Children of eight and up want a remote-controlled toy spider that runs across the floor and then carries on up a wall. It has eight legs that move as it goes, lit eyes and an armoured, menacing look in grey, lime and red. It should turn on the spot, stay where it is on the wall when the child stops steering, and go up at a lively pace.

It is used indoors, on hard floors and smooth walls: painted plaster, doors, glass. It will fall off now and then, be leaned on, and be pushed along by hand while switched off, and none of this may break it. A parent charges it with an ordinary phone lead. The handset is a separate job and will follow whatever link the toy uses.

This is a cheap product for the mass market. Processes and suppliers are open.

| Target or limit | Value |
|---|---|
| Yearly volume | 200,000 |
| Size with legs moving, length × width × height | 170 × 220 × 55 mm at most |
| Mass | 110 g at most |
| Wall | vertical, smooth, paint grain up to 0.1 mm |
| Speed up the wall | 0.2 m/s at least |
| Running time per charge | 20 min on the floor, 9 min on the wall |
| Charging | USB-C, 5 V, within 90 min |
| Hand pressing on back or head | 50 N |
| Fall on to a hard floor | 2 m |
| Remote control | from 6 m, in a room |
| Toy safety | EN 71-1, EN IEC 62115 |

# The design

## What the wall asks

On a vertical wall, tyres must carry the whole weight by friction, so something must press them on. At the 110 g limit the weight is 1.08 N. I budget 80 g and size the climb for 0.9 N, which leaves room for wires and glue. A hand on the back is the worst static load: 50 N, and all of it falls on one wheel if the hand presses to one side.

## Four choices that settle the layout

| Question | Chosen | Alternative | Why it loses |
|---|---|---|---|
| What presses it on? | Fan suction under a flat floor | Open propeller on the back | At 110 g and a friction of 0.76 it must push 1.4 N. With a 75 mm disc that takes T^1.5/√(2ρA) = 16 W before losses. The suction fan takes 2.9 W at its shaft |
| How is the floor sealed? | Limp cloth lip | Bare 1.6 mm gap | About 315 mm of gap leaks 9.7 l/s at 620 Pa: 6 W of air power |
| What do the legs do? | Swing, driven from the wheels | Carry the weight | Each step lifts the floor, and the lip has only 0.3 mm of preload |
| How are the wheels geared? | Worm and spur stage | Spur gears only | They run backwards under the weight, so standing still costs current |

A motor for each leg also loses: eight of the wheel motors' size, at 2.7 g, add 0.21 N, which is the whole margin of grip.

## Suction floor and fan

The floor stands 1.6 mm off the wall. The skirt is coated knit, 0.25 mm thick and 9 mm wide, taped along its inner 3 mm. Its lip is formed 0.3 mm past the wall plane, so it touches before the fan starts, and its edge turns up to slide over grain.

The skirt narrows between the wheels, which stay outside it. A channel in the floor, open toward the wall, joins the front area to a plenum under the fan.

About 45 cm² lies inside the lip's contact line; I count 40. With an estimated 620 Pa on 0.1 mm grain, that gives 2.5 N. Lip and skid take 0.8 N, which leaves 1.7 N on the tyres. At a friction of 0.76 they hold 1.3 N, against 0.9 N of weight and 0.2 N of drag. At 110 g the need is 1.28 N, with nothing to spare, so walls are kept near 1 mm.

The 28 mm impeller asks 0.8 mN m at about 34,000 rpm. Its 8.5 × 20 mm coreless motor is rated at 1 mN m. A loaded cell gives only 3.4 V, so where a winding of 46,000 rpm unloaded would do at a steady 3.7 V, I take one of 46,000 × 3.7 / 3.4 = 50,000.

## Wheels that climb, hold and give way

Each 18 mm wheel has its own 7 × 16 mm motor, so the toy steers like a tank. One worm start on 25 teeth, then 10 on 25, gives 62.5 to 1.

- **Needed:** 1.1 N × 9 mm / 2 = 5 mN m a wheel, and 5.5 with the legs.
- **Given:** 6.5 mN m rated. At the 0.45 A limit, 0.45 × 1.18 × 62.5 × 0.38 is 12.6 mN m; I count 12. The tyres slip on the wall at 1.3 × 9 / 2 = 5.9, so the motor can't stall there.
- **Speed:** 16,000 rpm / 62.5 = 256 rpm, or 0.24 m/s.
- **Structure:** the worm runs between two walls, which take its thrust. Pressed straight down, the 2 mm axle sees at most 50 N at 2.6 mm from its bearing's middle: 130 / 0.785 = 166 MPa, which steel wire stands.

This worm hardly turns when it is driven backwards, so a child's hand could strip teeth. Each wheel therefore rides on a clutch with four sprung pawls that click over at about 22 mN m, above the motor's 12.

## Legs that only pretend

Two eccentrics on each wheel axle, a quarter turn apart, slide two bars by 1.6 mm each way. One bar pushes legs 1 and 3 at 7.8 mm from their pins, which swings them by 11.6° each way; the other pushes legs 2 and 4 at 10.8 mm, by 8.4°. The claws are 2.8 mm off the floor with the legs level, but play at the pins can let them sag by about as much. For rough hands, each leg is sized to bear 3.7 N at its claw, about four times the toy's weight.

The bars push by cone pegs on sprung fingers, in a vee under each tail. A leg that is grabbed ducks its peg out, at an estimated 2 to 4 N, and the next stroke brings it back.

## Pieces, materials and processes

At 200,000 a year moulds pay, so nearly everything is moulded. Shells, deck and base open vertically, with walls near 1 mm, draft and cored bosses.

| Pieces | Material | Process | Reason |
|---|---|---|---|
| Base, deck, head, abdomen, fangs, panels, wheels, fan frame, switch knob | ABS | Injection moulding | Stiff, glues well, holds detail |
| Eyes | Red PC | Injection moulding | Translucent, for the LEDs behind |
| Legs | PP | Injection moulding, cored from below | Bends in a fall |
| Worms, axle gears, clutches, leg bars | Acetal | Injection moulding | Springs, and runs well on nylon |
| Gearbox halves, worm wheels, eccentrics, impeller | PA6 | Injection moulding | Partner to acetal and steel |
| Axles, leg pins, gear pins | Steel C10C, nickel-plated | Cold heading | Head or collar without turning |
| Tyres | Silicone | Pressed | Grip |
| Skirt and its tape | Coated knit; foam | Hot forming; die cutting | Limp, airtight |
| Boards | FR4 | Surface mount; connectors and switch soldered through holes | |

Motors, cell and its tape, switch, connectors, infrared receiver, accelerometer and 13 screws are bought.

## Power, link and leads

The fan takes 1.6 A at 3.4 V, and the wheels 0.22 A each, about 2 A on the wall. From a fuller cell the controller pulses the fan down to 3.4 V, or it would near the 2 A at which it is turned off. A 350 mAh, 15C cell can give 5 A. The switch has off, floor and wall, so the fan rests on the floor. All motors stay off during charging.

I choose infrared over radio: it is simple, and on a wall the spider's back, where the receiver sits, faces the room.

The wheel motors' leads run straight forward to the board. Cell, fan and receiver leads lie in open slots of the deck. Cell, fan, eyes and receiver have plugs that fit only their own sockets.

## Assembly and service

Fan unit, drives, fangs, slider and board go down into the base. The bars drop on to their eccentrics, and the deck closes over them. Each leg slides between its lugs and gets a pressed pin. The cell goes on the deck, then come the plugs, both shells and the skirt.

Five screws from below free the shells and give access to the cell; the skirt stays on, with its limp edge bent aside at the front two. Eye and receiver leads have slack, so the shells lift off before they are unplugged. The pressed leg pins aren't meant to come out.

## Check against the brief

| Target | Verdict |
|---|---|
| Volume | Met: every process suits 200,000 |
| Size | Met: about 150 × 196 × 48 mm at the worst swing, of 170 × 220 × 55 allowed |
| Mass | Not shown yet: 80 g budget, 92 g allowed for, 110 g the limit. The pieces' masses have to be added up |
| Climbing on 0.1 mm grain | To be tested: with the fan wound for the 3.4 V of a loaded cell, (2.5 − 0.8) × 0.76 = 1.3 N of grip against 1.1 N. Wound for 3.7 V, it would make only about 620 × (3.4 / 3.7)² = 524 Pa there, so (2.1 − 0.8) × 0.76 = 1.0 N. The grip must be measured |
| 0.2 m/s upward | To be tested: 0.24 worked out |
| From the floor up a wall | Missed: the fangs meet the wall with the tyres still 65 + 15 − 9 = 71 mm away, so the child must lift the toy on to it. It needs driven wheels at both nose and tail, as the tail would lift the present ones off the floor once the nose rises, and a test of that climb; or the buyer's agreement to lifting, which is still to be asked |
| Turning on the spot | To be tested: the wheels can turn opposite ways, but on the wall the drag of lip and skid has yet to be set against the grip |
| Pushed by hand | To be tested: the clutch should keep the axle gear's teeth to 22 / 5 = 4.4 N; its slip torque and wear are unproven |
| 20 min on the floor | Met: 0.35 Ah / 0.91 A = 23 min, even at the motors' current limit |
| 9 min on the wall | To be tested: 0.35 Ah / (1.6 + 2 × 0.22) A = 10 min, less at this high rate and for the way down. If it falls short, the cell must grow |
| Charging in 90 min | Met: 0.35 Ah / 0.5 A = 42 min, about an hour with the taper |
| 50 N hand | To be tested: axles hold a straight push; wheel hubs, deck, shells and glued panels are unproven |
| Fall from 2 m | To be tested |
| Control from 6 m | To be tested, also in sunlight |
| Toy safety | To be tested: fang points are blunt, grille slots 2.4 mm wide |
| Low cost | Not costed: moulds, bought parts and assembly have to be priced before release |

Of the weak spots, only the coarser grain lies outside the brief. The others stay open, and their remedies must be proven before release:

- On 0.15 mm grain I expect only 0.9 N of grip, too little to climb. It is for smooth walls.
- The worm's 6.7° lead angle is just above the friction angle at 0.1, about 6.1°. Holding still also relies on the shorted motor and its friction, and is to be tested. If the toy creeps, the worm's pitch diameter must grow from 3.4 to over 3.8 mm, which brings the angle under 6.1°.
- If the signal is lost, the wheels stop but the fan runs on. Left there until the cell is flat, the toy would fall and could hit a child. So it finds its own way down, with or without a signal, while the cell can still hold it: by an accelerometer on the main board the controller turns the head down, and drives until the toy lies level or the cell is flat. That it gets down is to be tested; the voltage at which it sets off is to be found by test, and so is what can stop it on the way, such as a window frame, from which it would still fall. Against that the controller must back off and steer round, which isn't worked out yet.
- The two wheel motors' plugs are alike. Swapped, they would do no harm to the electronics but reverse the steering, also on the toy's own way down. Their leads must stay near the 15 mm drawn, too short for the other motor's socket, 28 mm away.

design.py (build123d, millimetres) builds the pieces and their assembly, and ends with product, the parts list, where each made piece names the folder of its shop programs. Its other words: bodies: what moves as one, the first standing still; joins: how the copies of a body hold; joints: a tree, each at 0 in the pose drawn; holds_by: the pair that keeps a setting, or hand, or load; loops: pins that close a linkage; couples: gears, screws, belts and cables; rolls: how it runs on the floor; cables: drawn only; order: each copy with the way it comes from, and how far; show: about six seconds of the product at work; along: threaded on before the wire is fixed; yearly: how many are made in a year; spec: the ratings, loads, sizes and flows of such a product; drives: what moves each axis. Part 1 of 3:

FILE: design.py
"""Remote-controlled wall-climbing spider. The head points to -y; the spider's left side is +x."""
import math
from bisect import bisect
from functools import cache
from itertools import accumulate

from build123d import *


WALL = 1.0
DRAFT = 1.0
SHUT_DRAFT = 3.0  # of faces on which a mould's cavity shuts on its core
CORNER_R, RIB_ROOT_R = 0.45, 0.35  # inside corners between walls, and at the ribs under the deck
PRESS = 0.02  # a bore is so much smaller than the wire of its pin or axle, whose knurl bites into it; knurls are drawn plain
MOTOR_PRESS = 0.03  # the same for a motor's shaft, whose knurl stands 0.06 prouder still
RUN = 0.15  # play of a running bore
SIDES = (1, -1)  # left, right
ON_FLOOR, UNDER = (Align.CENTER, Align.CENTER, Align.MIN), (Align.CENTER, Align.CENTER, Align.MAX)

# Legs
PIN_X = 33
PIN_PITCH = 12
PIN_YS = [(k - 1.5) * PIN_PITCH for k in range(4)]
PIN_D, PIN_LONG, PIN_KNURL = 1.5, 10.5, 3
PIN_HEAD_D, PIN_HEAD_H = 3, 0.7
PIN_BORE = 1.7
ROOT_Z, ROOT_T, ROOT_R = 22, 2.3, 3.2
HUB_R, HUB_Z = 2.4, 20.6  # under the root
KEEL_W, KEEL_KNEE, KEEL_END = 3.6, 4, (8, 23.2)  # runs from the hub into the limb: its width, where it starts to rise, where it ends
TAIL_W, TAIL_END, LEG_WALL = 5.4, 1.4, 0.75
LUG_R, LUG_LONG, LUG_RIB, LUG_TOP, LUG_PLAY = 2.1, 8.5, 2.2, 27.3, 0.2
LEG_ANGLES = (-47, -26, 1.5, 28)  # at mid swing, from straight out, + toward the tail
LEG_SHIFTS = ((1, -0.8), (-0.6, 1.5), (0, -0.8), (1.2, -1.2))  # of the limb on its root: along, across
# The limb, part by part: the rim's distance from the pin and its height, the section's tilt, half width and crown.
COXA = [(0.6, 22, 0, 1.8, 1.5), (4.2, 22, 6, 3.35, 3.3), (8.5, 23.3, 24, 3.6, 4.3), (13, 25.3, 32, 3.7, 5), (15, 26.9, 38, 4.1, 5.8)]
STEP = [COXA[-1], (15.6, 27.4, 38, 3.6, 5), (16.3, 28, 38, 3, 4.1)]
THIGH = [STEP[-1], (22.7, 33, 35, 3.5, 4.9), (28, 35.8, 29, 4.2, 5.2), (32.6, 37.7, 25, 4.9, 5.4)]
CUFF = [THIGH[-1], (33.3, 38, 20, 5.6, 6.4), (34, 38.25, 13, 5.4, 6.2)]
LIP = [CUFF[-1], (34.5, 38.35, 8, 6.3, 7.4), (35, 38.4, 1, 6.2, 7.4)]
KNEE = [LIP[-1], (36, 38.4, -11, 7.1, 8.7), (37.9, 37.3, -36, 7.5, 9.3), (39.6, 34.7, -57, 7, 8.8)]
SHIN = [KNEE[-1], (40.7, 33.3, -59, 8, 10.4), (44, 29.3, -60, 7.5, 9.4), (46.8, 25.8, -60, 6.9, 8.3)]
ANKLE = [SHIN[-1], (48.1, 24, -60, 7.6, 9.4), (52.3, 18, -59, 6.1, 6.9), (55.8, 12, -58, 4.2, 4.2)]
CLAW = [ANKLE[-1], (59, 7, -50, 3.1, 3.1), (62, 4, -36, 2.5, 2.3), (64.3, 2.8, -24, 1.3, 1.2)]
LIMB = [(COXA, 0), (STEP, 0), (THIGH, 0), (CUFF, 0), (LIP, 0), (KNEE, 0.3), (SHIN, 0.45), (ANKLE, 0.45), (CLAW, 0)]  # with the depth of the hide on each
# The hollow is narrow as far as the thigh, so that root and neck bear 3.7 N at the claw, four times the toy's weight
LIMB_ROOM = [(8, 20.5, 20, 2, 2.2), (11, 24, 29, 2.6, 3.3), (16.3, 28, 38, 2.1, 2.7), (22.7, 33, 35, 3.1, 4.3), *THIGH[2:], (34.2, 38.25, 10, 5.3, 6.3), *KNEE[1:], *SHIN[2:], (52.3, 18, -59, 5.7, 6.8), (55.8, 12, -58, 4.1, 4), (57.2, 5.2, -54, 2.9, 2.8)]
LIMB_RIM = [(-30, ROOT_Z), *(row[:2] for rows, _ in LIMB for row in rows[1:]), (90, CLAW[-1][1])]

# Head and abdomen: y, half width at the foot, height of the top, fullness (2 is an ellipse).
FOOT_Z = 11
HEAD = [(-51.5, 4.5, 14.5, 2.2), (-48, 12, 21, 2.3), (-44, 17.5, 26, 2.4), (-38, 21, 31, 2.5), (-31, 23.5, 33.5, 2.6), (-24, 25, 34, 2.6), (-17, 23.5, 33, 2.6), (-11, 17.5, 31.5, 2.5), (-7, 9.5, 28.5, 2.3)]
ABDOMEN = [(-4, 17, 31.5, 2.3), (0, 27, 34.5, 2.3), (5, 33, 37.5, 2.3), (12, 37, 39.5, 2.2), (22, 39.5, 41, 2.1), (32, 40, 41.5, 2), (42, 37.5, 40.5, 1.9), (52, 32.5, 37, 1.9), (60, 26, 33, 1.9), (66, 18.5, 28, 1.9), (69.5, 9.5, 21.5, 2), (70.5, 4, 16, 2)]
PLATE, BEVEL = 0.7, 0.5  # armour plates stand out so far, with sloping edges
CHIN_Z = 6.5
MOUTH_Y = -41.3
HEAD_RIM = [(-90, 16), (-47, 16), (MOUTH_Y, 12.4), (MOUTH_Y + 0.35, CHIN_Z), (-24, CHIN_Z), (-23.2, 24.7), (-20.5, 27.5), (20, 27.5)]
# Collar and flared surround: y, half width of the hem, half width and height of the collar's edge.
HOOD = [(MOUTH_Y - 0.1, 24.5, 19.9, 14.2), (-37.5, 28, 21.4, 15.7), (-33.5, 31.5, 23.3, 18.7), (-29, 33.7, 26, 22.3), (-24.5, 33.3, 27.8, 26), (-20.5, 30, 27.8, 28.8), (-15.5, 27.5, 25.5, 29.3), (-9, 21, 19, 29.2), (-6, 14.5, 12.5, 29.2)]
COLLAR_ROOM = [(10, -18.3), (24.8, -18.3), (23.9, -15.7), (18, -10), (10, -10.5)]  # it is cored from below
HEM_H = 2.5
BROW = [(0, -31), (2.8, -31.3), (6.2, -36.6), (15, -37.5), (18, -30.5), (15, -25.5), (11, -19.3), (7.5, -19.3), (0, -27.5)]
BROW_ROOM = [(2, -28), (4.3, -30), (7.3, -35), (13.8, -35.7), (16.2, -30.6), (13.6, -26.3), (10, -21), (8.3, -21)]  # it is cored from below
NAPE = [(0, -30), (16.5, -27), (19, -23), (20.5, -21.5), (16, -15.5), (10, -11.5), (0, -11.5)]
HEAD_SOCKET_Y, HEAD_SOCKET_Z = -17, 35
HEAD_HOSE = [(12.8, -29.5, 34.8), (15.4, -30, 34.3), (16.2, -33, 33.3), (14.2, -36, 32.6), (12, -38.3, 31.7), (10.4, -39.9, 30.5)]  # along its top
HOSE_R, HOSE_PITCH = 1.9, 1.7
HEAD_RIVET = (7.2, -39.4, 1.1)  # x, y, radius
COLLAR_RIBS = [((16.5, -16.8, 28.4), (19.6, -12, 28.3)), ((19.5, -19.8, 28), (22.8, -15.5, 28.3)), ((22, -22.3, 26.8), (25, -18.8, 27.9))]
# Creases on the forehead, round the hose's end and on the cheek, and the ridge under the large eye: x, y of the upper end and of the lower one.
CREASES = [((1.2, -34), (1.6, -39)), ((3.6, -37), (4.2, -42)), ((6.2, -41.3), (7.2, -44.3)), ((9, -41), (10.8, -43.2)), ((12.3, -39), (14.6, -41)), ((14.4, -38.2), (16.8, -39.6)), ((18.6, -28.3), (21.6, -28.8)), ((18.4, -32), (20.8, -33)), ((5, -47.9), (5.5, -49.6))]
CREASE_R, CREASE_H = 1, 0.65
FLARE_RIB_YS = (-37, -34, -31, -27.5)
EYES = [(4.7, 21.7, 2.5), (10, 22, 1.35), (13.8, 23.3, 1.5), (13.4, 19.7, 1.35)]  # x, z, radius
EYE_PLAY = 0.1
EYE_STRIP_Y = -39.5  # its rear edge
EYE_STRIP = [(0, 18.2), (10, 17.6), (15.3, 17.4), (16, 22), (15, 25.5), (11, 25.5), (0, 25)]

# Fangs
FANG_CENTRE, FANG_R = (7.5, -48.3, -4.2), 21
FANG = [(5.6, -55), (5.2, -59.5), (5, -65.5), (15.7, -62.5), (16.2, -60), (17.6, -58.3), (21.8, -57.2), (22.5, -50), (23.8, MOUTH_Y - 0.2), (5, MOUTH_Y - 0.2)]
FANG_FACET = ((5, -65.5, 7.3), (9.2, -56, 15.4), (5.5, -51, 15.4))  # the flat inner facet passes through these
GUM = [(0, -50.8), (5, -50.2), (10, -48.2), (14, -46.4), (17.5, -43.8), (19.8, -41), (19.8, -35), (0, -35)]  # where the fangs stand against the head
FANG_TABS = [[(5.8, -49), (6.3, -53), (10, -53.3), (11.3, -50), (9.5, -47)], [(14, -45), (14.3, -48.5), (17.5, -48), (18.5, -43)]]
FANG_RIVET = (8.7, -51.5, 1.4)
FANG_HOSE = [(18.4, -51, 15.2), (20, -48.4, 16.4), (21, -45, 17.7), (20.8, -39.8, 17.9)]
FANG_HOSE_ROOM, FANG_HOSE_ROOM_TOP = [(18.9, -48.8), (20.4, -49.2), (21.6, -45), (21.6, -43.1), (20.1, -43.1), (19.9, -45.3)], 14.8
FANG_TIP_Y = -65.1  # the points are blunt
TOOTH = [(-60.7, 0.8, 8.5, 2), (-59.7, 1.8, 12, 1.8), (-57.5, 2.7, 15.3, 1.7), (-54, 3.3, 17.2, 1.7), (-48, 3.5, 17.6, 1.8)]  # inner fangs, as rows
TOOTH_ROOM = [(-58.7, 0.6, 8, 2), (-57, 1.4, 13, 1.8), (-54, 2.1, 15.7, 1.7), (-48, 2.3, 16.2, 1.8)]
TOOTH_X = 3.8
PALATE_Y, PALATE_Z = -57.5, 13
TONGUE = [(0, -51.2), (5, -50.6), (10, -48.6), (12, -47.7), (10, -43.8), (0, -43.8)]
FANG_PEG, FANG_PEG_R, FANG_PEG_LONG = (7, -46), 1, 3

# Abdomen
SKIRT_Z = 12
ABDOMEN_RIM = [(-30, 27.4), (8, 27.4), (12, 28.3), (21.5, 28.3), (26.5, 25), (29.5, SKIRT_Z), (100, SKIRT_Z)]
RIM_BEAD = [(29, 19.5), (30, 22), (32.5, 27.7), (38.3, 29.6), (42, 29.6), (42, 19.5)]  # stiffens the rim from inside where it steps down behind the legs
RIM_BEAD_Z = 17  # it ends where it is still a wall thick
RED_WINDOW = [(0, 1), (3.8, 4.5), (9.2, 8.3), (8.8, 17.3), (6.6, 17.8), (6.5, 20.8), (8.7, 23.7), (14.8, 29.5), (14.8, 35.5), (13, 36.8), (6.5, 32.6), (6.5, 38.4), (8.9, 41.6), (12.5, 44.4), (16.5, 46.7), (13, 52.5), (7, 56), (0, 57)]
SIDE_WINDOW = [(15.2, 11), (21, 15), (25.5, 20), (26.3, 25.5), (24.5, 33), (20.5, 33), (20.4, 22.8), (15, 17)]
REAR_WINDOW = [(7.5, 61), (14, 56.5), (19, 53.5), (18, 58), (14, 61.5), (8.5, 64)]
FRONT_CLAW = [(5, 16), (9.5, 17.6), (16, 16.3), (22, 22.5), (22, 33.4), (16.8, 35.3), (13, 34), (5, 22)]
REAR_CLAW = [(5, 30.5), (14, 35.2), (17.5, 36), (25.6, 34.6), (19, 49.3), (15, 47.8), (5, 40)]
BREAST = [(0, -3), (11.7, -0.5), (11.9, 7), (16, 11.5), (16.5, 18.5), (0, 19.5)]
CHEVRON = [(0, -3), (5, -1.8), (7, 1.5), (6, 7), (0, 7)]
FLANK_BAND = [(30.5, 29), (34, 29.8), (30.8, 41), (23.8, 54), (20.7, 52.5), (26.8, 40)]
FLANK_RIBS, FLANK_RIB_ZS = (30.5, 48.5, 10), (23.8, 19.8)  # first, last, count
HATCH_RIB_YS, HATCH_RIB_W, HATCH_RIB_TOP = (32.5, 34.5, 36.5, 38.5), 1.1, 18.2  # in front of the hatch
HATCH, HATCH_TOP = [(33, 40.5), (41, 42), (38, 51), (32, 57), (26, 53.5)], 18.6
HATCH_LID, HATCH_LID_TOP = [(33, 43.2), (41, 44.7), (38, 50.5), (34, 54.8), (28, 51.3)], 17.2
YOKE = [(0, -10.3), (5.6, -10.3), (11.4, -6.9), (13.2, -2), (20.5, 0), (20, 4), (11, 1.5), (5, -0.5), (0, -0.5)]
YOKE_TOP = 32.2
DIAMOND_Y, DIAMOND_FOOT, DIAMOND_HEAD, DIAMOND_TOP = -6, (10.8, 8.2), (5.2, 4.8), 34.4
SOCKET_AT, SOCKET_R, SOCKET_TOP, SOCKET_BORE, SOCKET_DEEP = (22, 2), 3.4, 34.6, 3.4, 1.2
BELLY_HOSE = [(25.2, 4.6, 31.9), (28.3, 8.6, 31.5), (30.8, 13.3, 31.3), (32.3, 19, 30.7), (33.5, 24, 29.5)]
BELLY_HOSE_R, BELLY_HOSE_PITCH, BELLY_HOSE_TAPER = 2.2, 2.1, 0.05
TAIL_PLATE, TAIL_PLATE_H = [(0, 57.5), (8.3, 59), (8, 62), (4.5, 68), (0, 68)], 1.7
# The thick plates are cored from below
TAIL_PLATE_ROOM = [(0, 58.8), (6.3, 60), (6.2, 61.8), (4.2, 65.7), (0, 65.7)]
CLAW_ROOMS = [[(10.6, 19.2), (13.6, 18.8), (18.6, 23.6), (18.8, 32.4), (16.8, 33), (16.6, 28.6)], [(11, 38.6), (16, 38.4), (23, 36.8), (18.6, 46), (13.4, 42.8)]]
TAIL_HOOD, TAIL_HOOD_Z = [(58.3, 7.5, 35.2), (63.4, 8.2, 33.2), (64, 8.7, 33.8), (64.8, 8.5, 33.6), (65.2, 7.7, 32.7), (65.7, 7.7, 32.9), (66.4, 7.3, 32.6), (66.9, 6.2, 31.2)], 24  # with two collars: y, half width, top
TAIL = [(62, 26.5, 5.3), (75, 25.4, 4.1)]  # y, height and radius of the stub
TAIL_BORE_R, TAIL_BORE_DEEP = 2.9, 5
PANEL_GAP = 0.1  # cement between the armour and the panels under it
PANEL = [(0, 0.5), (2, 0.5), (10.6, 7), (10.6, 21), (16.3, 28.5), (16.3, 42), (18.3, 46.7), (13.5, 53.8), (7, 57.5), (0, 58.5)]
LINER = [(0, 62.3), (5.5, 61.8), (7.2, 58.2), (14, 54.4), (19, 47), (19, 34.5), (18.7, 23.5), (13.5, 18), (13.7, 8.7), (22, 13.5), (27, 19.5), (27.8, 25.7), (25.8, 34.5), (22.3, 35.5), (22, 47), (19.3, 58.8), (14.7, 62.7), (8.5, 65.3), (0, 65.3)]
SPINE_YS, PIT_PITCH = (6, 8.6, 14.5, 19, 24.5, 30.5, 36), 2.8  # joints between the segments of the spine
SPINE_ROOM = (2.6, 16, 39.5, -0.8)  # the hollow under it: half width, from, to, depth under the armour's skin
EYELET_Y, EYELET = 11.5, (3.4, 4.2)  # window of the infrared receiver

# Base
BASE_Z, BASE_WALL, WAIST_WALL = 1.6, 0.9, 1.1  # thicker at the waist, which carries the lower lugs, and at the gate
FLOOR_Z = BASE_Z + BASE_WALL
WAIST_X = 27.7
BASE = [(0, -53), (11, -50), (20, -41), (WAIST_X, -31), (WAIST_X, 7), (37.8, 20.1), (39.3, 29), (39.3, 33), (37.2, 42), (32.2, 52), (25.7, 60), (18.2, 66), (9.3, 69.5), (0, 70.3)]
BASE_TOP = HUB_Z - LUG_PLAY
BASE_RIM = [(-90, CHIN_Z - 0.1), (-23.8, CHIN_Z - 0.1), (-23, BASE_TOP), (8, BASE_TOP), (12, 20), (22, 20), (25.8, 19), (28, SKIRT_Z - 0.1), (100, SKIRT_Z - 0.1)]
LOWER_LUG_Z, LOWER_LUG_RIB = 15, 2.6
SCREW_D, SCREW_LONG, SCREW_PILOT, SCREW_CLEAR, BOSS_R = 1.7, 6, 1.35, 1.9, 1.7
SCREW_HEAD_R, SCREW_HEAD_H = 1.6, 1.41
WELL_R = 2.2  # screws sit in wells that are open below, and take a driver with its sleeve
SEAT_PLAY, SEAT_DEEP = 0.08, 1.3  # head, abdomen, deck and fan frame drop into seats so deep before their screws are driven
HEAD_POSTS = [(side * 21, -28.5, FOOT_Z) for side in SIDES]  # x, y, level of the joint
SKID_YS, SKID_R, SKID_GAP = (-48, 68.1), 2, 0.6  # the wheels stand so far proud of the skids, so that one skid at most bears
# A duct in the floor leads from the front of the skirt, between the wheels, into a plenum under the fan.
# With the gap beside it it has over 60 mm2, and loses 60 Pa at the front's 0.45 l/s
DUCT_X, DUCT_Y, DUCT_TOP, PLENUM_R = 6.35, -14, 6.2, 16.35  # outside

# Skirt: airtight coated knit, as limp as a loudspeaker's cloth edge (0.02 N mm), set hot into a lip that slopes down to the wall and turns up like a ski.
# It presses all round with 0.1 N before the fan starts, and 200 Pa would bend it 0.5 further
SKIRT = [(0, -35), (13, -35), (27.5, -20), (27.5, 7), (17.5, 9), (16, 10.5), (16, 19.5), (17.5, 21), (29, 24), (29, 47), (21, 61), (9, 66), (0, 66)]  # its free edge, which leaves the wheels outside
SKIRT_W, SKIRT_T, SKIRT_TAPE_W, SKIRT_TAPE_T = 9, 0.25, 3, 0.5
SKIRT_LAND = BASE_Z - SKIRT_TAPE_T - SKIRT_T
SKIRT_PRESS = 0.3  # the lip is drawn so far into the wall
SKIRT_LIP = [(0, 0.5), (1.1, -SKIRT_PRESS), (1.5, -SKIRT_PRESS)]  # its underside: distance from the free edge, height

# Deck
DECK = [(0, -20.5), (27.3, -20.5), (27.3, -1), (29, 4), (31, 11), (31, 23), (28, 26.7), (0, 26.7)]
DECK_Z = ROOT_Z + ROOT_T + LUG_PLAY
DECK_TOP = 26.6
DECK_SCREW, DECK_SEAT = (17.4, -16), 22
DECK_WINDOW = (25, 11.5, -12.3)  # width, length and middle, under the head
LEAD_SLOT_XS, LEAD_SLOT_YS = (4.4, 9.4), (-10, 1.5)  # the leads are laid into these from above
TONGUE_RIB_Z = 22.6  # two ribs between the slots carry the abdomen's front post
DECK_VENT_XS, DECK_VENT_YS = (20.3, 26.3), ((6, 10.4), (13.6, 22.6))  # under the abdomen
TRAY_X, TRAY_YS, TRAY_Z = 18, (4.6, 25.7), 23  # the cell's tray
ABDOMEN_POSTS = [(0, -1.6, DECK_TOP), (32, 41, FOOT_Z), (-32, 41, FOOT_Z)]

# Wheel drives: a worm and one spur stage, 62.5 to 1, packed with grease; with their bearings they pass 38 % at a friction of 0.1.
# The motor has 1.18 mN m/A and 5.3 ohm, bridge and shunt add 1.3 ohm, and the cell gives 3.4 V on the wall.
# Going up, a wheel needs 5.5 mN m: 0.22 A, 0.25 W in the winding, 16,000 rpm, 0.24 m/s. The bridge holds a stall to 0.45 A, 12 mN m
MODULE, SHIFT, BACKLASH = 0.4, 0.3, 0.05
WORM_TEETH, PINION_TEETH, AXLE_TEETH = 25, 10, 25
WORM_D, WORM_LONG, WORM_START = 3.4, 5.3, -10.3
LEAD = math.pi * MODULE
LEAD_ANGLE = math.degrees(math.atan(MODULE / WORM_D))  # at rest the worm and the shorted motor hold the toy on the wall
WORM_COLLAR, WORM_NOSE, WORM_FLOAT = (0.9, 0.2), (0.6, 0.9), 0.1  # radius and length; it runs between two walls, which take its thrust
WHEEL_R, TYRE_T, TYRE_W = 9, 1.5, 3.6
TYRE_STRETCH = 0.2  # on its rim the tyre stands 0.15 prouder than moulded, and the suction presses it back
RIDGE_W, RIDGE_H = 1, 0.4  # keeps the tyre on the rim
GEARBOX_X, GEARBOX_HALF, GEARBOX_WALL, GEARBOX_RIM = 11.5, 5, 1, 0.8  # the side walls, and the wall round the edge
BEARING_R, BEARING_END = 2, 5.6
AXLE_Y, AXLE_D = 15, 2
AXLE_FROM, AXLE_TO, AXLE_FLOAT = -5.9, 13.8, 0.15  # from the middle of the gearbox
COLLAR_R, COLLAR_T = 1.7, 0.6  # the axle's: its gear is pressed home against it, and it bears on the outboard wall
COLLAR_FROM = GEARBOX_HALF - GEARBOX_WALL - AXLE_FLOAT - COLLAR_T
IDLER_ANGLE, IDLER_PIN_D = 170, 1.5
CENTRES = MODULE * (PINION_TEETH + AXLE_TEETH) / 2
IDLER = (CENTRES * math.cos(math.radians(IDLER_ANGLE)), CENTRES * math.sin(math.radians(IDLER_ANGLE)))  # from the axle: back, up
WORM_UP = IDLER[1] + (MODULE * WORM_TEETH + WORM_D) / 2
WORM_WHEEL_W, AXLE_GEAR_W, AXLE_GEAR_FROM, AXLE_GEAR_RIM, IDLER_HUB_R = 1.8, 2.4, 1.3, 3.25, 1.7
PIN_COLLAR_R, PIN_COLLAR_T = 1.3, 0.55  # the gear pin's: it seats on the inboard wall, and the worm wheel's hub bears on it
GATE_PAD_AT, GATE_PAD_R = 2.2, 0.8  # beside that hub, so that the gate's vestige clears collar and wall
WORM_TURN = 124  # sets its thread between two teeth
GEARBOX_TOP = TRAY_Z - WALL - WHEEL_R  # the deck's tray holds the gearbox down against the wheel's load
GEARBOX = [(-13.5, -3.3), (-10.1, -6.5), (3.1, -6.5), (6.4, -3.1), (6.4, 2.8), (-3, GEARBOX_TOP), (-13.5, GEARBOX_TOP)]
MOTOR_D, MOTOR_LONG, MOTOR_SHAFT, MOTOR_OUT, MOTOR_NOSE, MOTOR_FACE = 7, 16, 0.8, 5, 2.2, -11.7
MOTOR_WINDOW = (9, 5, -20)  # in the sleeve, for cooling: length, height, middle
EAR_BACK, EAR_UP, EAR_R = 9.2, 1.8, 2.2
SNAP_W, SNAP_BARB, SNAP_CATCH, SNAP_T, SNAP_PLAY, SNAP_DRAFT = 2, 0.65, 3.8, 1, 0.15, 0.7
SADDLE_Y, SADDLE_W, SADDLE_T = -7, 7, 1
WHEEL_FROM = BEARING_END  # from the middle of the gearbox
WHEEL_X = GEARBOX_X + WHEEL_FROM + TYRE_W / 2
WHEEL_WINDOW = (4.8, 14.6)
# Each wheel turns on the hub of a clutch, whose four sprung pawls press it against the eccentrics and lie between teeth on its web.
# They click over at about 22 mN m either way, nearly twice the motor's stall, when the toy is pushed along by hand
CLUTCH_FROM, CLUTCH_HUB_R, CLUTCH_DISC_R, CLUTCH_ZS = BEARING_END + AXLE_FLOAT, 1.9, 2.9, (1, 1.8)
PAWL_R, PAWL_TIP_R, PAWL_PRESS, PAWL_ANGLE = 0.9, 0.3, 0.15, 20
ARM_R, ARM_W, SPOKE_W = 5.5, 1.6, 1.8
DOGS, DOG_W, DOG_H, DOG_FROM = 18, 1, 0.3, 4.2

# Leg drive: two eccentrics a quarter turn apart, each in the yoke of a bar. Each peg is a cone on a sprung finger, in a vee under its leg's tail.
# Walking asks 0.15 N of it. At 2 to 4 N it ducks out, the tail goes on to a foot of the deck, and the next stroke brings the peg back
BAR_XS = (25.2, 22.2)  # the outer bar swings legs 1 and 3, the inner one legs 2 and 4
BAR_T, BAR_PLAY, BAR_Z, BAR_TOP, BAR_ENDS = 1.6, 0.15, 16.6, 21.55, (-14.6, 28)
FINGER_T, FINGER_GAP, FINGER_ROOT = 1, 1.7, 2.5
YOKE_FOOT, YOKE_TINE = 6.3, (1, 1.6)
YOKE_LEAD = 0.35  # a chamfer on both faces, by which a yoke that leans aside slips off the neighbouring eccentric
PEG_R, PEG_H, PEG_ANGLE, PEG_PLAY = 1.5, 1.4, 40, 0.1  # at the tail's underside
THROW, CAM_R, CAM_T = 1.6, 3.6, 2.45
CAM_AT = sum(BAR_XS) / 2 - GEARBOX_X
CAM_FROM = WHEEL_FROM + TYRE_W  # the inner eccentric reaches the wheel's flat face, which has no step for its yoke to catch on
CAM_ANGLES = {1: 188.5, -1: 8.5}
COMB_XS, COMB_YS, COMB_T, COMB_TOP, COMB_PLAY = (20.3, 27.3), (-12, 25.5), 1.2, ROOT_Z - LUG_PLAY, 0.1
FEET = [(-12, 1.8), (0, 1.8), (12, 1.8), (24.6, 2.4)]  # of the deck, between the tails: y, thickness

# Fan: the motor has 0.71 mN m/A and 0.67 ohm, so at the 3.4 V of a loaded cell it gives 1 mN m at 31,000 rpm. The impeller asks 0.8 mN m, and runs at about 34,000.
# That makes 1,040 Pa shut off, and 620 Pa on smooth paint, whose 0.1 of grain leaks under the skirt. On the 40 cm2 inside the lip that is 2.5 N.
# Lip and skid take 0.8 of it, and the tyres grip with 1.3 N against 0.9 N of weight and 0.2 of drag.
# With 0.15 of grain it is 480 Pa, 1.9 N and 0.9 N of grip: the toy is for smooth walls
FAN_Y = 41
FAN_MOTOR_D, FAN_MOTOR_LONG, FAN_SHAFT, FAN_OUT, FAN_NOSE = 8.5, 20, 1, 5, 3
IMPELLER_R, IMPELLER_EYE, IMPELLER_T, VANES, VANE_H, VANE_GAP = 14, 7.6, 0.8, 8, 4.9, 0.6
IMPELLER_Z = DUCT_TOP + VANE_GAP
IMPELLER_BACK = [(IMPELLER_R, IMPELLER_T), (7, 1.4), (1.7, 1.5)]  # radius, thickness: at speed its rim rises 0.3 of the 1.2 that it has
IMPELLER_TOP = IMPELLER_Z + VANE_H + IMPELLER_BACK[-1][1]
CUP_R, CUP_TOP, CUP_GAP, FAN_EAR_X = 17.5, 14.7, 18, 20
SLEEVE_TOP, SLEEVE_PLAY = CUP_TOP + FAN_MOTOR_LONG / 2, 0.1
HOOK_W, HOOK_BARB, HOOK_Z = 3, 0.5, CUP_TOP + FAN_MOTOR_LONG + 0.1  # two hooks reach over the motor's end; they are so wide at their barbs
HOOK_PRESS = 0.3  # they lean in and keep the can from turning; under their barbs they are drawn so far into it
GRILLE = ((1.8, 4.2), (5.3, IMPELLER_EYE))
OUTLET = (10.5, 16.2)

# Electrics
BOARD = [(0, -46.5), (10, -45.5), (17.3, -38), (17.3, -19.8), (15, -19), (13.5, -13.6), (0, -13.6)]
BOARD_Z, BOARD_T = 11, 0.8
BOARD_SCREW, BOARD_HOLE, BOARD_REST = (14, -33.5), 2, (15.6, -21.3)
SWITCH_AT, SWITCH_TRAVEL, SWITCH_SIZE, SWITCH_LEVER = (-6.3, -39.7), 4, (10.6, 4.4, 4.5), (2, 1.5, 4)
SWITCH_PINS, SWITCH_LEGS, SWITCH_HOLES = (-3, -1, 1, 3), (-5.1, 5.1), (0.9, 1.5)
SLIDER_KNOB, SLIDER_FLANGE, SLIDER_Z, SLIDER_PLAY, SLOT_PLAY = (4, 3.5), (12, 5.5), 0.8, 0.1, 0.3
USB_AT, USB_SHELL, USB_MOUTH, USB_LEGS, USB_HOLE = (6.5, -39.7), (8.94, 3.16, 9.3), (8.34, 2.56), (2.4, 2.15), 0.7  # USB Type-C receptacle
CHARGE_LED_AT, CHARGE_HOLE = (13.1, -39.7), 1.6  # it shines through the floor, beside the receptacle
ACCELEROMETER, ACCELEROMETER_AT = (2, 2, 1), (0, -35)  # it tells which way is down on a wall
# Sockets: pins, pitch, body's width, depth and height, how far it lies off the pins, height with the plug, hole in the board
CELL_SOCKET, FAN_SOCKET = (3, 2.5, 10, 3.8, 6, -0.3, 8.1, 1), (2, 2, 5.9, 4.5, 6, -0.55, 8, 0.75)  # JST EH and PH: they can't be swapped
SIGNAL_SOCKET, RECEIVER_SOCKET = (2, 1.25, 4.25, 3.2, 4.2, 0.45, 5.7, 0.5), (3, 1.25, 5.5, 3.2, 4.2, 0.45, 5.7, 0.5)  # Molex PicoBlade
EYE_SOCKET = (2, 1.5, 4.5, 3.5, 4.5, -0.45, 5.6, 0.73)  # JST ZH: it takes no motor's plug
CELL_PLUG_AT, FAN_PLUG_AT, RECEIVER_PLUG_AT, EYE_PLUG_AT = (5.8, -24), (-4.6, -23.6), (0, -29.7), (7.5, -29.5)
MOTOR_PLUG_AT = {side: (side * 14, -23.6) for side in SIDES}
EYE_BOARD_Y, EYE_BOARD_W, EYE_BOARD_H, EYE_BOARD_Z = -33.5, 22, 8, 20
EYE_PADS, EYE_PAD_HOLE = [(EYE_PLUG_AT[0] - 1.1, 3.5), (EYE_PLUG_AT[0] + 1.1, 3.5)], 0.8
CELL, TAPE_T = (32, 20, 7), 0.5  # size 702030 with its protection board
RECEIVER, RECEIVER_SEAT, RECEIVER_LENS_R, RECEIVER_LENS_H = (5, 6, 2.4), 36, 1.5, 3.9


def both(half):
    """The whole outline of which half is the left side."""
    return [*half, *((-x, y) for x, y in reversed(half) if x)]


def flipped(points, side):
    return [(side * p[0], *p[1:]) for p in points]


def polar(r, degrees):
    return r * math.cos(math.radians(degrees)), r * math.sin(math.radians(degrees))


def outline(points):
    """A face in the XY plane that looks up."""
    turn = sum(a[0] * b[1] - a[1] * b[0] for a, b in zip(points, [*points[1:], points[0]]))
    return Face(Wire.make_polygon(points if turn > 0 else points[::-1]))


def inset(points, by):
    """The polygon with every side moved in by that much."""
    way = 1 if sum(a[0] * b[1] - a[1] * b[0] for a, b in zip(points, [*points[1:], points[0]])) > 0 else -1
    corners = []
    for a, b, c in zip([points[-1], *points], points, [*points[1:], points[0]]):
        m, n = (Vector(p[1] - q[1], q[0] - p[0]).normalized() * way for p, q in ((a, b), (b, c)))
        step = (m + n) * (by / (1 + m.dot(n)))
        corners.append((b[0] + step.X, b[1] + step.Y))
    return corners


def prism(points, z0=0, z1=60, draft=0):
    """An upright prism from z0 to z1, which narrows toward z1 by the draft."""
    far = inset(points, abs(z1 - z0) * math.tan(math.radians(draft)))
    if not draft:
        return Solid.extrude(Pos(0, 0, z0) * outline(points), (0, 0, z1 - z0))
    ring = [[(*p, z0) for p in points], [(*p, z1) for p in far]]
    walls = [Face(Wire.make_polygon([ring[0][k - 1], ring[0][k], ring[1][k], ring[1][k - 1]])) for k in range(len(points))]
    return Solid(Shell([*walls, *(Face(Wire.make_polygon(r)) for r in ring)]))


def slab(x0, x1, y0, y1, z0, z1, draft=0):
    return prism([(x0, y0), (x1, y0), (x1, y1), (x0, y1)], z0, z1, draft)


def post(x, y, r, z0, z1, draft=DRAFT):
    """A round post of radius r at z1, which widens toward z0 by the draft."""
    plane = Plane((x, y, z0), x_dir=(1, 0, 0), z_dir=(0, 0, 1 if z1 > z0 else -1))
    wide = r + abs(z1 - z0) * math.tan(math.radians(draft))
    return Solid.make_cone(wide, r, abs(z1 - z0), plane) if draft else Solid.make_cylinder(r, abs(z1 - z0), plane)


def rounded(solid, r, z):
    """The solid with every edge rounded but those that lie at the level z."""
    return solid.fillet(r, [edge for edge in solid.edges() if abs(edge.center().Z - z) > 0.01])


def level_edges(part, z):
    return part.edges().filter_by(Plane.XY).filter_by_position(Axis.Z, z - 0.01, z + 0.01)


def pilot(x, y, z, way):
    """The cored hole of a thread-forming screw, from z up (1) or down (-1)."""
    return post(x, y, SCREW_PILOT / 2 - 0.05, z, z + way * SCREW_LONG, 0.8)


def bore(r, z0, z1, lead=0.25):
    """A hole along z whose mouth, at z0, has a lead-in."""
    with BuildPart() as hole:
        with BuildSketch(Plane.XZ):
            Polygon((0, z0), (r + min(lead, 0.25), z0), (r, z0 + math.copysign(lead, z1 - z0)), (r, z1), (0, z1), align=None)
        revolve(axis=Axis.Z)
    return hole.part


def below(rim, plane=Plane.YZ, lift=0):
    """All that lies under a line of (distance, height) points drawn on an upright plane."""
    side = plane * outline([*((u, z + lift) for u, z in rim), (rim[-1][0], -40), (rim[0][0], -40)])
    return Solid.extrude(Pos(plane.z_dir * -70) * side, plane.z_dir * 140)


def between(rows, knots, at):
    """The row at a place on smooth curves that pass through the rows at their knots and never overshoot them."""
    k = min(max(bisect(knots, at) - 1, 0), len(rows) - 2)
    rate = lambda i: [(b - a) / (knots[i + 1] - knots[i]) for a, b in zip(rows[i], rows[i + 1])]
    slope = lambda i: [2 * p * q / (p + q) if p * q > 0 else 0 for p, q in zip(rate(max(i - 1, 0)), rate(min(i, len(rows) - 2)))]
    h = knots[k + 1] - knots[k]
    t = (at - knots[k]) / h
    return [(1 + 2 * t) * (1 - t) ** 2 * a + t * (1 - t) ** 2 * h * p + t * t * (3 - 2 * t) * b + t * t * (t - 1) * h * q for a, b, p, q in zip(rows[k], rows[k + 1], slope(k), slope(k + 1))]


def evenly(rows, step, sizes=3):
    """Rows at even steps, measured by their first sizes."""
    knots = [0, *accumulate(math.dist(a[:sizes], b[:sizes]) for a, b in zip(rows, rows[1:]))]
    count = max(round(knots[-1] / step), 4)
    return [between(rows, knots, knots[-1] * k / count) for k in range(count + 1)]


def arch(points):
    """A section: a spline through the points, closed by a line."""
    return Wire([Edge.make_spline([Vector(p) for p in points], parameters=list(range(len(points)))), Edge.make_line(points[-1], points[0])])


def hide(a, b):
    """The wrinkles of a hide, between -1 and 1."""
    return math.sin(a + 1.2 * math.sin(0.6 * b + 0.4 * a)) * math.sin(b + 1.3 * math.sin(0.7 * a))


def fade(value, start, end):
    """Rises smoothly from 0 at start to 1 at end."""
    t = min(max((value - start) / (end - start), 0), 1)
    return t * t * (3 - 2 * t)


def grown(rows, by, foot=FOOT_Z):
    """The rows of a dome that is larger all round by that much."""
    middle, half = (rows[0][0] + rows[-1][0]) / 2, (rows[-1][0] - rows[0][0]) / 2
    wide, high = max(r[1] for r in rows), max(r[2] for r in rows) - foot
    return [(y + by * (y - middle) / half, w + by * w / wide, top + by * (top - foot) / high, n) for y, w, top, n in rows]


@cache
def rows_of(rows, by):
    return evenly(grown(rows, by), 0.5)


def row_at(rows, y, by=0):
    fine = rows_of(tuple(rows), by)
    return between(fine, [r[0] for r in fine], min(max(y, fine[0][0]), fine[-1][0]))


def height(rows, x, y, by=0):
    """The height of a dome above a point."""
    _, w, top, n = row_at(rows, y, by)
    return FOOT_Z + (top - FOOT_Z) * max(1 - abs(x / w) ** n, 0) ** (1 / n)


def dome(rows, by=0, relief=None, step=4, count=20, foot=FOOT_Z):
    """A smooth solid along y through the rows; relief(x, y) lifts its skin."""
    sections = []
    for y, w, top, n in evenly(grown(rows, by, foot), step):
        turns = [k * math.pi / 400 for k in range(401)]
        fine = [(w * math.copysign(abs(math.cos(t)) ** (2 / n), math.cos(t)), foot + (top - foot) * abs(math.sin(t)) ** (2 / n)) for t in turns]
        run = [0, *accumulate(math.dist(a, b) for a, b in zip(fine, fine[1:]))]
        spots = [between(fine, run, run[-1] * k / count) for k in range(count + 1)]
        sections.append(arch([(x, y, z + (relief(x, y) if relief else 0)) for x, z in spots]))
    return Solid.make_loft(sections)


def bevelled(rows, points, levels, z0):
    """A prism from z0 up whose sides follow a dome's skin: at each level (above the skin, inset) it has that inset."""
    points = [p for a, b in zip(points, [*points[1:], points[0]]) for n in [math.ceil(math.dist(a, b) / 6)] for p in ((a[0] + (b[0] - a[0]) * k / n, a[1] + (b[1] - a[1]) * k / n) for k in range(n))]
    rings = [[(x, y, height(rows, x, y, by)) for x, y in inset(points, step)] for by, step in levels]
    rings = [[(x, y, z0) for x, y, _ in rings[0]], *rings, [(x, y, 50) for x, y, _ in rings[-1]]]
    return Solid.make_loft([Wire.make_polygon(ring) for ring in rings], ruled=True)


def armour(rows, points, by, z0=FOOT_Z + 0.5):
    """A plate that stands out from a dome, with sloping edges."""
    return dome(rows, by) & bevelled(rows, points, [(-0.5, -BEVEL / 2), (by + 0.5, BEVEL + by / 2)], z0)


def window(points):
    """An opening in the abdomen, with a sloping edge outside."""
    return bevelled(ABDOMEN, points, [(-0.2, 0), (2, -BEVEL * 1.6)], 14)


def patch(top, points, step, z0):
    """A prism from z0 up to a sculpted skin whose height is top(x, y)."""
    xs, ys = zip(*points)
    x0, x1, y0, y1 = min(xs) - 1, max(xs) + 1, min(ys) - 1, max(ys) + 1
    across, along = round((x1 - x0) / step), round((y1 - y0) / step)
    sections = []
    for y in (y0 + (y1 - y0) * k / along for k in range(along + 1)):
        skin = [Vector(x, y, top(x, y)) for x in (x0 + (x1 - x0) * k / across for k in range(across + 1))]
        sides = Wire.make_polygon([skin[-1], (x1, y, 0), (x0, y, 0), skin[0]], close=False)
        sections.append(Wire([Edge.make_spline(skin, parameters=list(range(across + 1))), *sides.edges()]))
    return Solid.make_loft(sections) & prism(points, z0)


def bead(x, y, top, r, z0):
    """A round head on a drafted stem that stands on z0."""
    with BuildPart() as drop:
        with BuildSketch(Plane.XZ):
            with BuildLine():
                crown = CenterArc((0, top - r), r, 3, 87)
                Polyline(crown @ 1, (0, z0), (r + (top - r - z0) * math.tan(math.radians(3)), z0), crown @ 0)
            make_face()
        revolve(axis=Axis.Z)
    return Pos(x, y) * Rot(0, 0, 17 * (x + y)) * drop.solid()


def hose(path, r, pitch, foot, taper=0):
    """A ribbed hose, moulded in relief on a web; foot is the level that the web stands on."""
    with BuildPart() as ribs:
        for k, (x, y, top) in enumerate(evenly(path, pitch)):
            add(bead(x, y, top, r - taper * k, foot - 0.1 * k))
    return ribs.solid()


def ridge(a, b, r):
    """A rib with round ends, to be sunk into a skin."""
    way = Vector(b) - Vector(a)
    with BuildPart() as rib:
        with BuildSketch():
            SlotCenterToCenter(way.length, 2 * r)
            split(bisect_by=Plane.XZ, keep=Keep.BOTTOM)
        revolve(axis=Axis.X)
    return Plane((Vector(a) + Vector(b)) / 2, x_dir=way, z_dir=way.cross(Vector(0, 0, -1)).cross(way).cross(way)) * rib.solid()


# ---- Legs

def limb_section(row, by=0, wrinkle=0, along=0, count=12):
    """An arch that stands on the rim and runs on a little below it."""
    u, z, tilt, half, crown = row
    sink = 0.9 * crown
    high, wide = crown + sink, half / math.sqrt(1 - (sink / (crown + sink)) ** 2)
    high, wide = high + by, wide + 1.1 * by
    start, tilt = math.asin(max(sink - 0.7, 0.1) / high), math.radians(tilt)
    points = []
    for k in range(count + 1):
        t = start + (math.pi - 2 * start) * k / count
        y, h = wide * math.cos(t), high * math.sin(t) - sink
        lift = wrinkle * fade(h, 0, 3) * (0.8 + hide(22 * t, 1.05 * along))
        points.append((u - h * math.sin(tilt), y, z + h * math.cos(tilt) + lift))
    return arch(points)


def limb_rows(rows, step):
    """Rows at even steps along the crown."""
    crowned = [(u - h * math.sin(math.radians(t)) / 2, z + h * math.cos(math.radians(t)) / 2, u, z, t, w, h) for u, z, t, w, h in rows]
    return [row[2:] for row in evenly(crowned, step, 2)]


def limb_room(wall):
    """The hollow in the underside of the limb."""
    return Solid.make_loft([limb_section(row, -wall) for row in limb_rows(LIMB_ROOM, 2.5)])


@cache
def limb():
    """What all eight legs share: a smooth thigh, a knee and two shin segments with a wrinkled hide, and a claw."""
    parts = []
    for rows, wrinkle in LIMB:
        fine = limb_rows(rows, 0.7 if wrinkle else 2.5)
        last = len(fine) - 1
        parts.append(Solid.make_loft([limb_section(row, 0, wrinkle * fade(min(k, last - k), 0, 2), 0.7 * k + rows[0][0], 40) for k, row in enumerate(fine)]))
    with BuildPart() as shell:
        add(parts[0].fuse(*parts[1:], glue=True))
        add(below(LIMB_RIM, Plane.XZ), mode=Mode.SUBTRACT)
        add(limb_room(LEG_WALL), mode=Mode.SUBTRACT)
    return shell.part


def vee(by=0):
    """Half the section of a peg, or of its groove: distance from the middle, height."""
    slope = math.tan(math.radians(PEG_ANGLE))
    return [(PEG_R + by + (ROOT_Z - z) * slope, z) for z in (BAR_TOP, ROOT_Z + PEG_H + by)]


def tail_of(number, side):
    """How far a leg's peg lies from its pin, and the turn of its tail from the limb."""
    return PIN_X - BAR_XS[number % 2], Rot(0, 0, 180 - side * LEG_ANGLES[number])


def tail_groove(number, side, by=0):
    """The vee under a leg's tail, open at its end."""
    arm, turn = tail_of(number, side)
    return turn * Solid.extrude(Plane.YZ.offset(arm + TAIL_END + by) * outline(both(vee(PEG_PLAY + by))), (-TAIL_END - PEG_R - 2 * by, 0, 0))


def make_leg(number, side):
    """Leg 0 to 3 of a side, about its pin, with the limb along x."""
    (along, across), (arm, turn) = LEG_SHIFTS[number], tail_of(number, side)
    with BuildPart() as leg:
        with BuildSketch(Plane.XY.offset(ROOT_Z)):
            Circle(ROOT_R)
            with Locations(turn):
                Rectangle(arm + TAIL_END, TAIL_W, align=(Align.MIN, Align.CENTER))
        extrude(amount=ROOT_T)
        add(tail_groove(number, side), mode=Mode.SUBTRACT)
        add(Pos(along, side * across) * limb())
        add(post(0, 0, HUB_R, ROOT_Z, HUB_Z, 3 * DRAFT))
        end, top = along + KEEL_END[0], KEEL_END[1]
        keel = prism([(0, -KEEL_W / 2), (end, side * across - KEEL_W / 2), (end, side * across + KEEL_W / 2), (0, KEEL_W / 2)], top, HUB_Z, 2 * DRAFT)
        add(keel - below([(along + KEEL_KNEE, HUB_Z), (end, top)], Plane.XZ))
        with Locations((0, 0, ROOT_Z + ROOT_T)):
            Cone(LUG_R + 0.3, LUG_R + 0.5, 5, align=ON_FLOOR, mode=Mode.SUBTRACT)
        add(bore(PIN_BORE / 2, ROOT_Z + ROOT_T, HUB_Z), mode=Mode.SUBTRACT)
    return leg.part

# ---- Head

def hood(by=0):
    """The collar round the head and the flared surround under it."""
    sections = []
    for y, hem, edge, z in evenly(HOOD, 2, 1):
        slope = 1.3 if y < HEAD_RIM[-2][0] else 1
        hem, edge, z = hem + by * 1.4, edge + by * 1.2, z + by * slope
        waist = max(z - 1.8, CHIN_Z + HEM_H + 0.5)
        half = [(hem + 0.3, CHIN_Z - 1), (hem - 0.2, CHIN_Z + HEM_H), (edge + 0.2, waist), (edge - 0.7, z), (edge - 5, z + 0.3)]
        sections.append(Wire.make_polygon([(x, y, z) for x, z in both(half)]))
    return Solid.make_loft(sections)


def brow_hide(x, y):
    """Wrinkles on the forehead and the cheeks."""
    z = height(HEAD, x, y)
    return 0.25 * (0.8 + hide(1.9 * abs(x) + 0.3 * y, 0.55 * y)) * fade(z, 23, 26) * fade(-y, 24, 28)


def eye_y(x, z, by=0):
    """Where the face lies at an eye."""
    return next(y / 20 for y in range(-1040, -700) if height(HEAD, x, y / 20, by) >= z)


def eye_pins(play):
    return [Solid.make_cylinder(r + play, 16, Plane((side * x, eye_y(x, z) - 12, z), z_dir=(0, 1, 0))) for x, z, r in EYES for side in SIDES]


def head_blank():
    """The head before its eyes are opened."""
    with BuildPart() as head:
        add(dome(HEAD, relief=brow_hide, step=1, count=70))
        add(hood())
        add(armour(HEAD, both(NAPE), PLATE / 2, 20))
        add(armour(HEAD, both(BROW), PLATE + 0.2, 21))
        for side in SIDES:
            add(hose(flipped(HEAD_HOSE, side), HOSE_R - 0.2, HOSE_PITCH, 22))
            add(hose(flipped(FANG_HOSE, side), HOSE_R, HOSE_PITCH, 9) & slab(-30, 30, MOUTH_Y, -30, 0, 30, DRAFT))
            x, y, r = HEAD_RIVET
            add(bead(side * x, y, height(HEAD, x, y) + 0.9, r, 26))
            add([ridge(*flipped(ends, side), 2) for ends in COLLAR_RIBS])
            add([ridge(*((side * x, y, height(HEAD, x, y, proud - CREASE_R)) for (x, y), proud in zip(ends, (CREASE_H, 0))), CREASE_R) for ends in CREASES])
            for y in FLARE_RIB_YS:
                _, hem, edge, z = between(HOOD, [row[0] for row in HOOD], y)
                add(ridge((side * (hem - 2), y, CHIN_Z + HEM_H + 0.3), (side * (edge - 0.5), y + 0.3, z - 3), 1.4))
        with Locations((0, HEAD_SOCKET_Y, HEAD_SOCKET_Z)):
            Cone(SOCKET_R + 1.4, SOCKET_R - 1, 3, align=UNDER)
        add(below(HEAD_RIM), mode=Mode.SUBTRACT)
        add(head_room(WALL), mode=Mode.SUBTRACT)
        add(prism(inset(both(YOKE), -0.25)), mode=Mode.SUBTRACT)
        with Locations((0, HEAD_SOCKET_Y, HEAD_SOCKET_Z)):
            Hole(SOCKET_BORE / 2, SOCKET_DEEP)
        inside = dome(HEAD, -WALL / 2)
        for x, y, z in HEAD_POSTS:
            add(post(x, y, BOSS_R, 30, z, 0.6 * DRAFT) & inside)
            add(pilot(x, y, z, 1), mode=Mode.SUBTRACT)
        for side in SIDES:  # slotted ribs for the eye board
            x0, x1 = sorted((side * (EYE_BOARD_W / 2 - 1), side * (EYE_BOARD_W / 2 + 1.3)))
            add(slab(x0, x1, EYE_BOARD_Y - BOARD_T - 1.4, EYE_BOARD_Y + 1.4, 34, EYE_BOARD_Z + 5, DRAFT) & dome(HEAD, PLATE / 4))
        w = EYE_BOARD_W / 2 + 0.15
        add(slab(-w, w, EYE_BOARD_Y - BOARD_T - 0.15, EYE_BOARD_Y + 0.15, EYE_BOARD_Z + 4, EYE_BOARD_Z + EYE_BOARD_H, DRAFT), mode=Mode.SUBTRACT)
    return head.part


def head_room(wall):
    brows = [dome(HEAD, PLATE + 0.1 - wall) & prism(inset(flipped(BROW_ROOM, side), wall - WALL), 26, 36, DRAFT) for side in SIDES]
    shoulders = [prism(inset(flipped(COLLAR_ROOM, side), wall - WALL), 26, HOOD[-1][-1] + 0.1 - wall, DRAFT) for side in SIDES]
    return dome(HEAD, -wall).fuse(hood(-wall) & slab(-40, 40, -60, HEAD_RIM[-2][0], 0, 40), *brows, *shoulders)


def make_head():
    with BuildPart() as head:
        add(head_blank())
        add(eye_pins(EYE_PLAY), mode=Mode.SUBTRACT)
    return head.part


def make_eyes():
    """Eight lenses of translucent red, on a strip that lies behind the face."""
    with BuildPart() as eyes:
        add(dome(HEAD, -WALL - PANEL_GAP) & Solid.extrude(Plane.XZ.offset(-EYE_STRIP_Y - 0.5) * outline(both(EYE_STRIP)), (0, -15, 0)))
        for x, z, r in EYES:
            for side in SIDES:
                with BuildSketch(Plane((side * x, eye_y(x, z) + 0.3 * r, z), x_dir=(0, 0, 1), z_dir=(1, 0, 0))):
                    with BuildLine():
                        lens = CenterArc((0, 0), r - 0.05, 2, 88)
                        Polyline(lens @ 1, (0, -6), (r + 0.03, -6), lens @ 0)
                    make_face()
                revolve(axis=Axis((side * x, 0, z), (0, 1, 0)))
        add(dome(HEAD, -2.5 * WALL), mode=Mode.SUBTRACT)
        split(bisect_by=Plane.XZ.offset(-EYE_STRIP_Y), keep=Keep.TOP)
    return eyes.part


def fang_body(side, by=0):
    plate = Pos(*flipped([FANG_CENTRE], side)[0]) * Rot(0, 90, 90) * Solid.make_sphere(FANG_R + by)
    a, b, c = (Vector(p) for p in flipped(FANG_FACET, side))
    facet = Plane(a, z_dir=(b - a).cross(c - a) * side).offset(by)
    return (plate & prism(inset(flipped(FANG, side), -by), CHIN_Z - 1, 20, DRAFT)).split(facet, Keep.BOTTOM)


def tooth(side, by=0):
    return Pos(side * TOOTH_X, 0) * dome(TOOTH, by, step=1.5, count=16, foot=CHIN_Z - 1)


def fangs_room(wall):
    gum = prism(inset(both(GUM), -wall - 0.05), 0, 30, -DRAFT)
    teeth_rooms = [Pos(side * TOOTH_X, 0) * dome(TOOTH_ROOM, WALL - wall, step=1.5, count=16, foot=CHIN_Z - 1) for side in SIDES]
    hose_rooms = [prism(inset(flipped(FANG_HOSE_ROOM, side), wall - WALL), CHIN_Z + 1, FANG_HOSE_ROOM_TOP + WALL - wall, DRAFT) for side in SIDES]
    plate_rooms = [(fang_body(side, -wall) - gum).solid() for side in SIDES]
    if wall == WALL:
        plate_rooms = [rounded(room, CORNER_R, CHIN_Z - 1) for room in plate_rooms]
        hose_rooms = [rounded(room, CORNER_R, CHIN_Z + 1) for room in hose_rooms]
    return [*plate_rooms, *(room - gum for room in teeth_rooms), *hose_rooms]


def make_fangs():
    with BuildPart() as fangs:
        for side in SIDES:
            add([fang_body(side), tooth(side)])
            add([(Pos(*flipped([FANG_CENTRE], side)[0]) * Rot(0, 90, 90) * Solid.make_sphere(FANG_R + PLATE)) & prism(flipped(tab, side), 9) for tab in FANG_TABS])
            x, y, r = FANG_RIVET
            add(bead(side * x, y, FANG_CENTRE[2] + FANG_R + 1.3, r, 14))
            add(hose(flipped(FANG_HOSE, side), HOSE_R, HOSE_PITCH, CHIN_Z - 0.2))
        add(slab(-2, 2, PALATE_Y, -48, CHIN_Z - 1, PALATE_Z, 12))
        for hollow in (slab(-30, 30, -70, -30, 0, CHIN_Z), slab(-30, 30, -70, FANG_TIP_Y, 0, 30), slab(-30, 30, MOUTH_Y - 0.2, -30, 0, 30, -DRAFT), prism(both(GUM), 0, 30, -0.6 * DRAFT), *fangs_room(WALL)):
            add(hollow, mode=Mode.SUBTRACT)
        add(prism(both(TONGUE), CHIN_Z, CHIN_Z + WALL))
        add([post(side * FANG_PEG[0], FANG_PEG[1], FANG_PEG_R, CHIN_Z, CHIN_Z - FANG_PEG_LONG, 0) for side in SIDES])
    return fangs.part


# ---- Abdomen

def make_abdomen():
    with BuildPart() as shell:
        add(dome(ABDOMEN))
        add(armour(ABDOMEN, both(BREAST), PLATE / 2))
        add(armour(ABDOMEN, both(CHEVRON), PLATE))
        add(prism(both(YOKE), 25, YOKE_TOP, 1))
        for z, size in ((YOKE_TOP - 0.1, DIAMOND_FOOT), (DIAMOND_TOP, DIAMOND_HEAD)):
            with BuildSketch(Plane.XY.offset(z)):
                with Locations((0, DIAMOND_Y)):
                    RectangleRounded(*size, 0.7)
        loft(ruled=True)
        with Locations((0, DIAMOND_Y, DIAMOND_TOP)):
            Cone(1.8, 1.4, 0.35, align=ON_FLOOR)
            Cylinder(0.7, 0.7, mode=Mode.SUBTRACT)
        for side in SIDES:
            add(armour(ABDOMEN, flipped(FRONT_CLAW, side), PLATE + 0.1))
            add(armour(ABDOMEN, flipped(REAR_CLAW, side), PLATE + 0.3))
            add(armour(ABDOMEN, flipped(FLANK_BAND, side), PLATE / 2))
            add(dome(ABDOMEN, PLATE) & prism(flipped(HATCH, side), 10, HATCH_TOP, DRAFT))
            add(dome(ABDOMEN, 2 * PLATE) & prism(flipped(HATCH_LID, side), 10, HATCH_LID_TOP, DRAFT))
            (first, last, count), (high, low) = FLANK_RIBS, FLANK_RIB_ZS
            ys = [first + (last - first) * k / (count - 1) for k in range(count)]
            ribs = [[flank(y + dy, z) for dy, z in ((0, high), (0.9, high), (2.6, low), (1.7, low))] for y in ys]
            add([dome(ABDOMEN, PLATE / 2) & prism(flipped(rib, side), 14) for rib in ribs])
            add([dome(ABDOMEN, PLATE / 2) & slab(side * HATCH[0][0], side * (HATCH[1][0] + 1), y, y + HATCH_RIB_W, 10, HATCH_RIB_TOP, DRAFT / 2) for y in HATCH_RIB_YS])
            add(hose(flipped(BELLY_HOSE, side), BELLY_HOSE_R, BELLY_HOSE_PITCH, 24, BELLY_HOSE_TAPER))
            with BuildSketch(Plane.XZ.shift_origin((side * SOCKET_AT[0], 0, 0)).offset(-SOCKET_AT[1])):
                Polygon((0, 25), (SOCKET_R + 0.2, 25), (SOCKET_R, SOCKET_TOP - 0.9), (SOCKET_R - 0.9, SOCKET_TOP), (0, SOCKET_TOP), align=None)
            revolve(axis=Axis((side * SOCKET_AT[0], SOCKET_AT[1], 0), (0, 0, 1)))
        add(dome(ABDOMEN, TAIL_PLATE_H) & prism(both(TAIL_PLATE), 20, 40, DRAFT))
        add(Solid.make_loft([arch([(w * math.cos(k * math.pi / 12), y, TAIL_HOOD_Z + (top - TAIL_HOOD_Z) * math.sin(k * math.pi / 12)) for k in range(13)]) for y, w, top in TAIL_HOOD], ruled=True))
        for y, z, r in TAIL:
            with BuildSketch(Plane((0, y, z), x_dir=(0, 0, -1), z_dir=(0, 1, 0))):
                Circle(r)
        loft()
        add(tail_core(TAIL_BORE_R, TAIL_BORE_DEEP), mode=Mode.SUBTRACT)
        for hollow in (below(ABDOMEN_RIM), *abdomen_room(WALL)):
            add(hollow, mode=Mode.SUBTRACT)
        add([window(both(RED_WINDOW)), *(window(flipped(SIDE_WINDOW, side)) for side in SIDES), *(prism(flipped(REAR_WINDOW, side), 20, 50, -DRAFT) for side in SIDES)], mode=Mode.SUBTRACT)
        with Locations(*((side * SOCKET_AT[0], SOCKET_AT[1], SOCKET_TOP) for side in SIDES)):
            Hole(SOCKET_BORE / 2, SOCKET_DEEP)
        inside = dome(ABDOMEN, -WALL / 2)
        add([(inside & prism(flipped(RIM_BEAD, side), RIM_BEAD_Z, 33, -DRAFT)) - below(ABDOMEN_RIM) for side in SIDES])
        for x, y, z in ABDOMEN_POSTS:
            add(post(x, y, BOSS_R, 36, z, 0.6 * DRAFT) & inside)
            add(pilot(x, y, z, 1), mode=Mode.SUBTRACT)
    return shell.part


def flank(y, z):
    """The point of the abdomen's left flank at that length and height."""
    _, w, top, n = row_at(ABDOMEN, y)
    return w * (1 - ((z - FOOT_Z) / (top - FOOT_Z)) ** n) ** (1 / n), y


def tail_core(r, deep):
    y, z, _ = TAIL[-1]
    return Solid.make_cone(r + 0.6, r - 0.1, 20 + deep, Plane((0, y + 20, z), z_dir=(0, -1, 0)))


def abdomen_room(wall):
    yoke = prism(inset(both(YOKE), wall), 20, YOKE_TOP - wall - 0.2, DRAFT) & slab(-15, 15, -20, 20, 0, 40)
    hood_room = post(0, TAIL_HOOD[1][0], 3.8 - wall, 20, TAIL_HOOD[1][2] - 1.2 - wall)
    plates = [(both(TAIL_PLATE_ROOM), TAIL_PLATE_H), *((flipped(room, side), PLATE) for room in CLAW_ROOMS for side in SIDES)]
    pockets = [dome(ABDOMEN, high - wall) & prism(inset(room, wall - WALL), 24, 42, DRAFT) for room, high in plates]
    pockets += [dome(ABDOMEN, 2 * PLATE - wall - 0.1) & prism(inset(flipped(HATCH_LID, side), wall + 0.1), 10, HATCH_LID_TOP - wall - 0.1, DRAFT) for side in SIDES]
    diamond = post(0, DIAMOND_Y, DIAMOND_HEAD[1] / 2 + 0.6 - wall, 20, DIAMOND_TOP - 0.5 - wall)
    return [dome(ABDOMEN, -wall), yoke, hood_room, *pockets, diamond, *(post(side * SOCKET_AT[0], SOCKET_AT[1], SOCKET_R - wall - 0.3, 20, SOCKET_TOP - SOCKET_DEEP - wall - 0.2) for side in SIDES)]
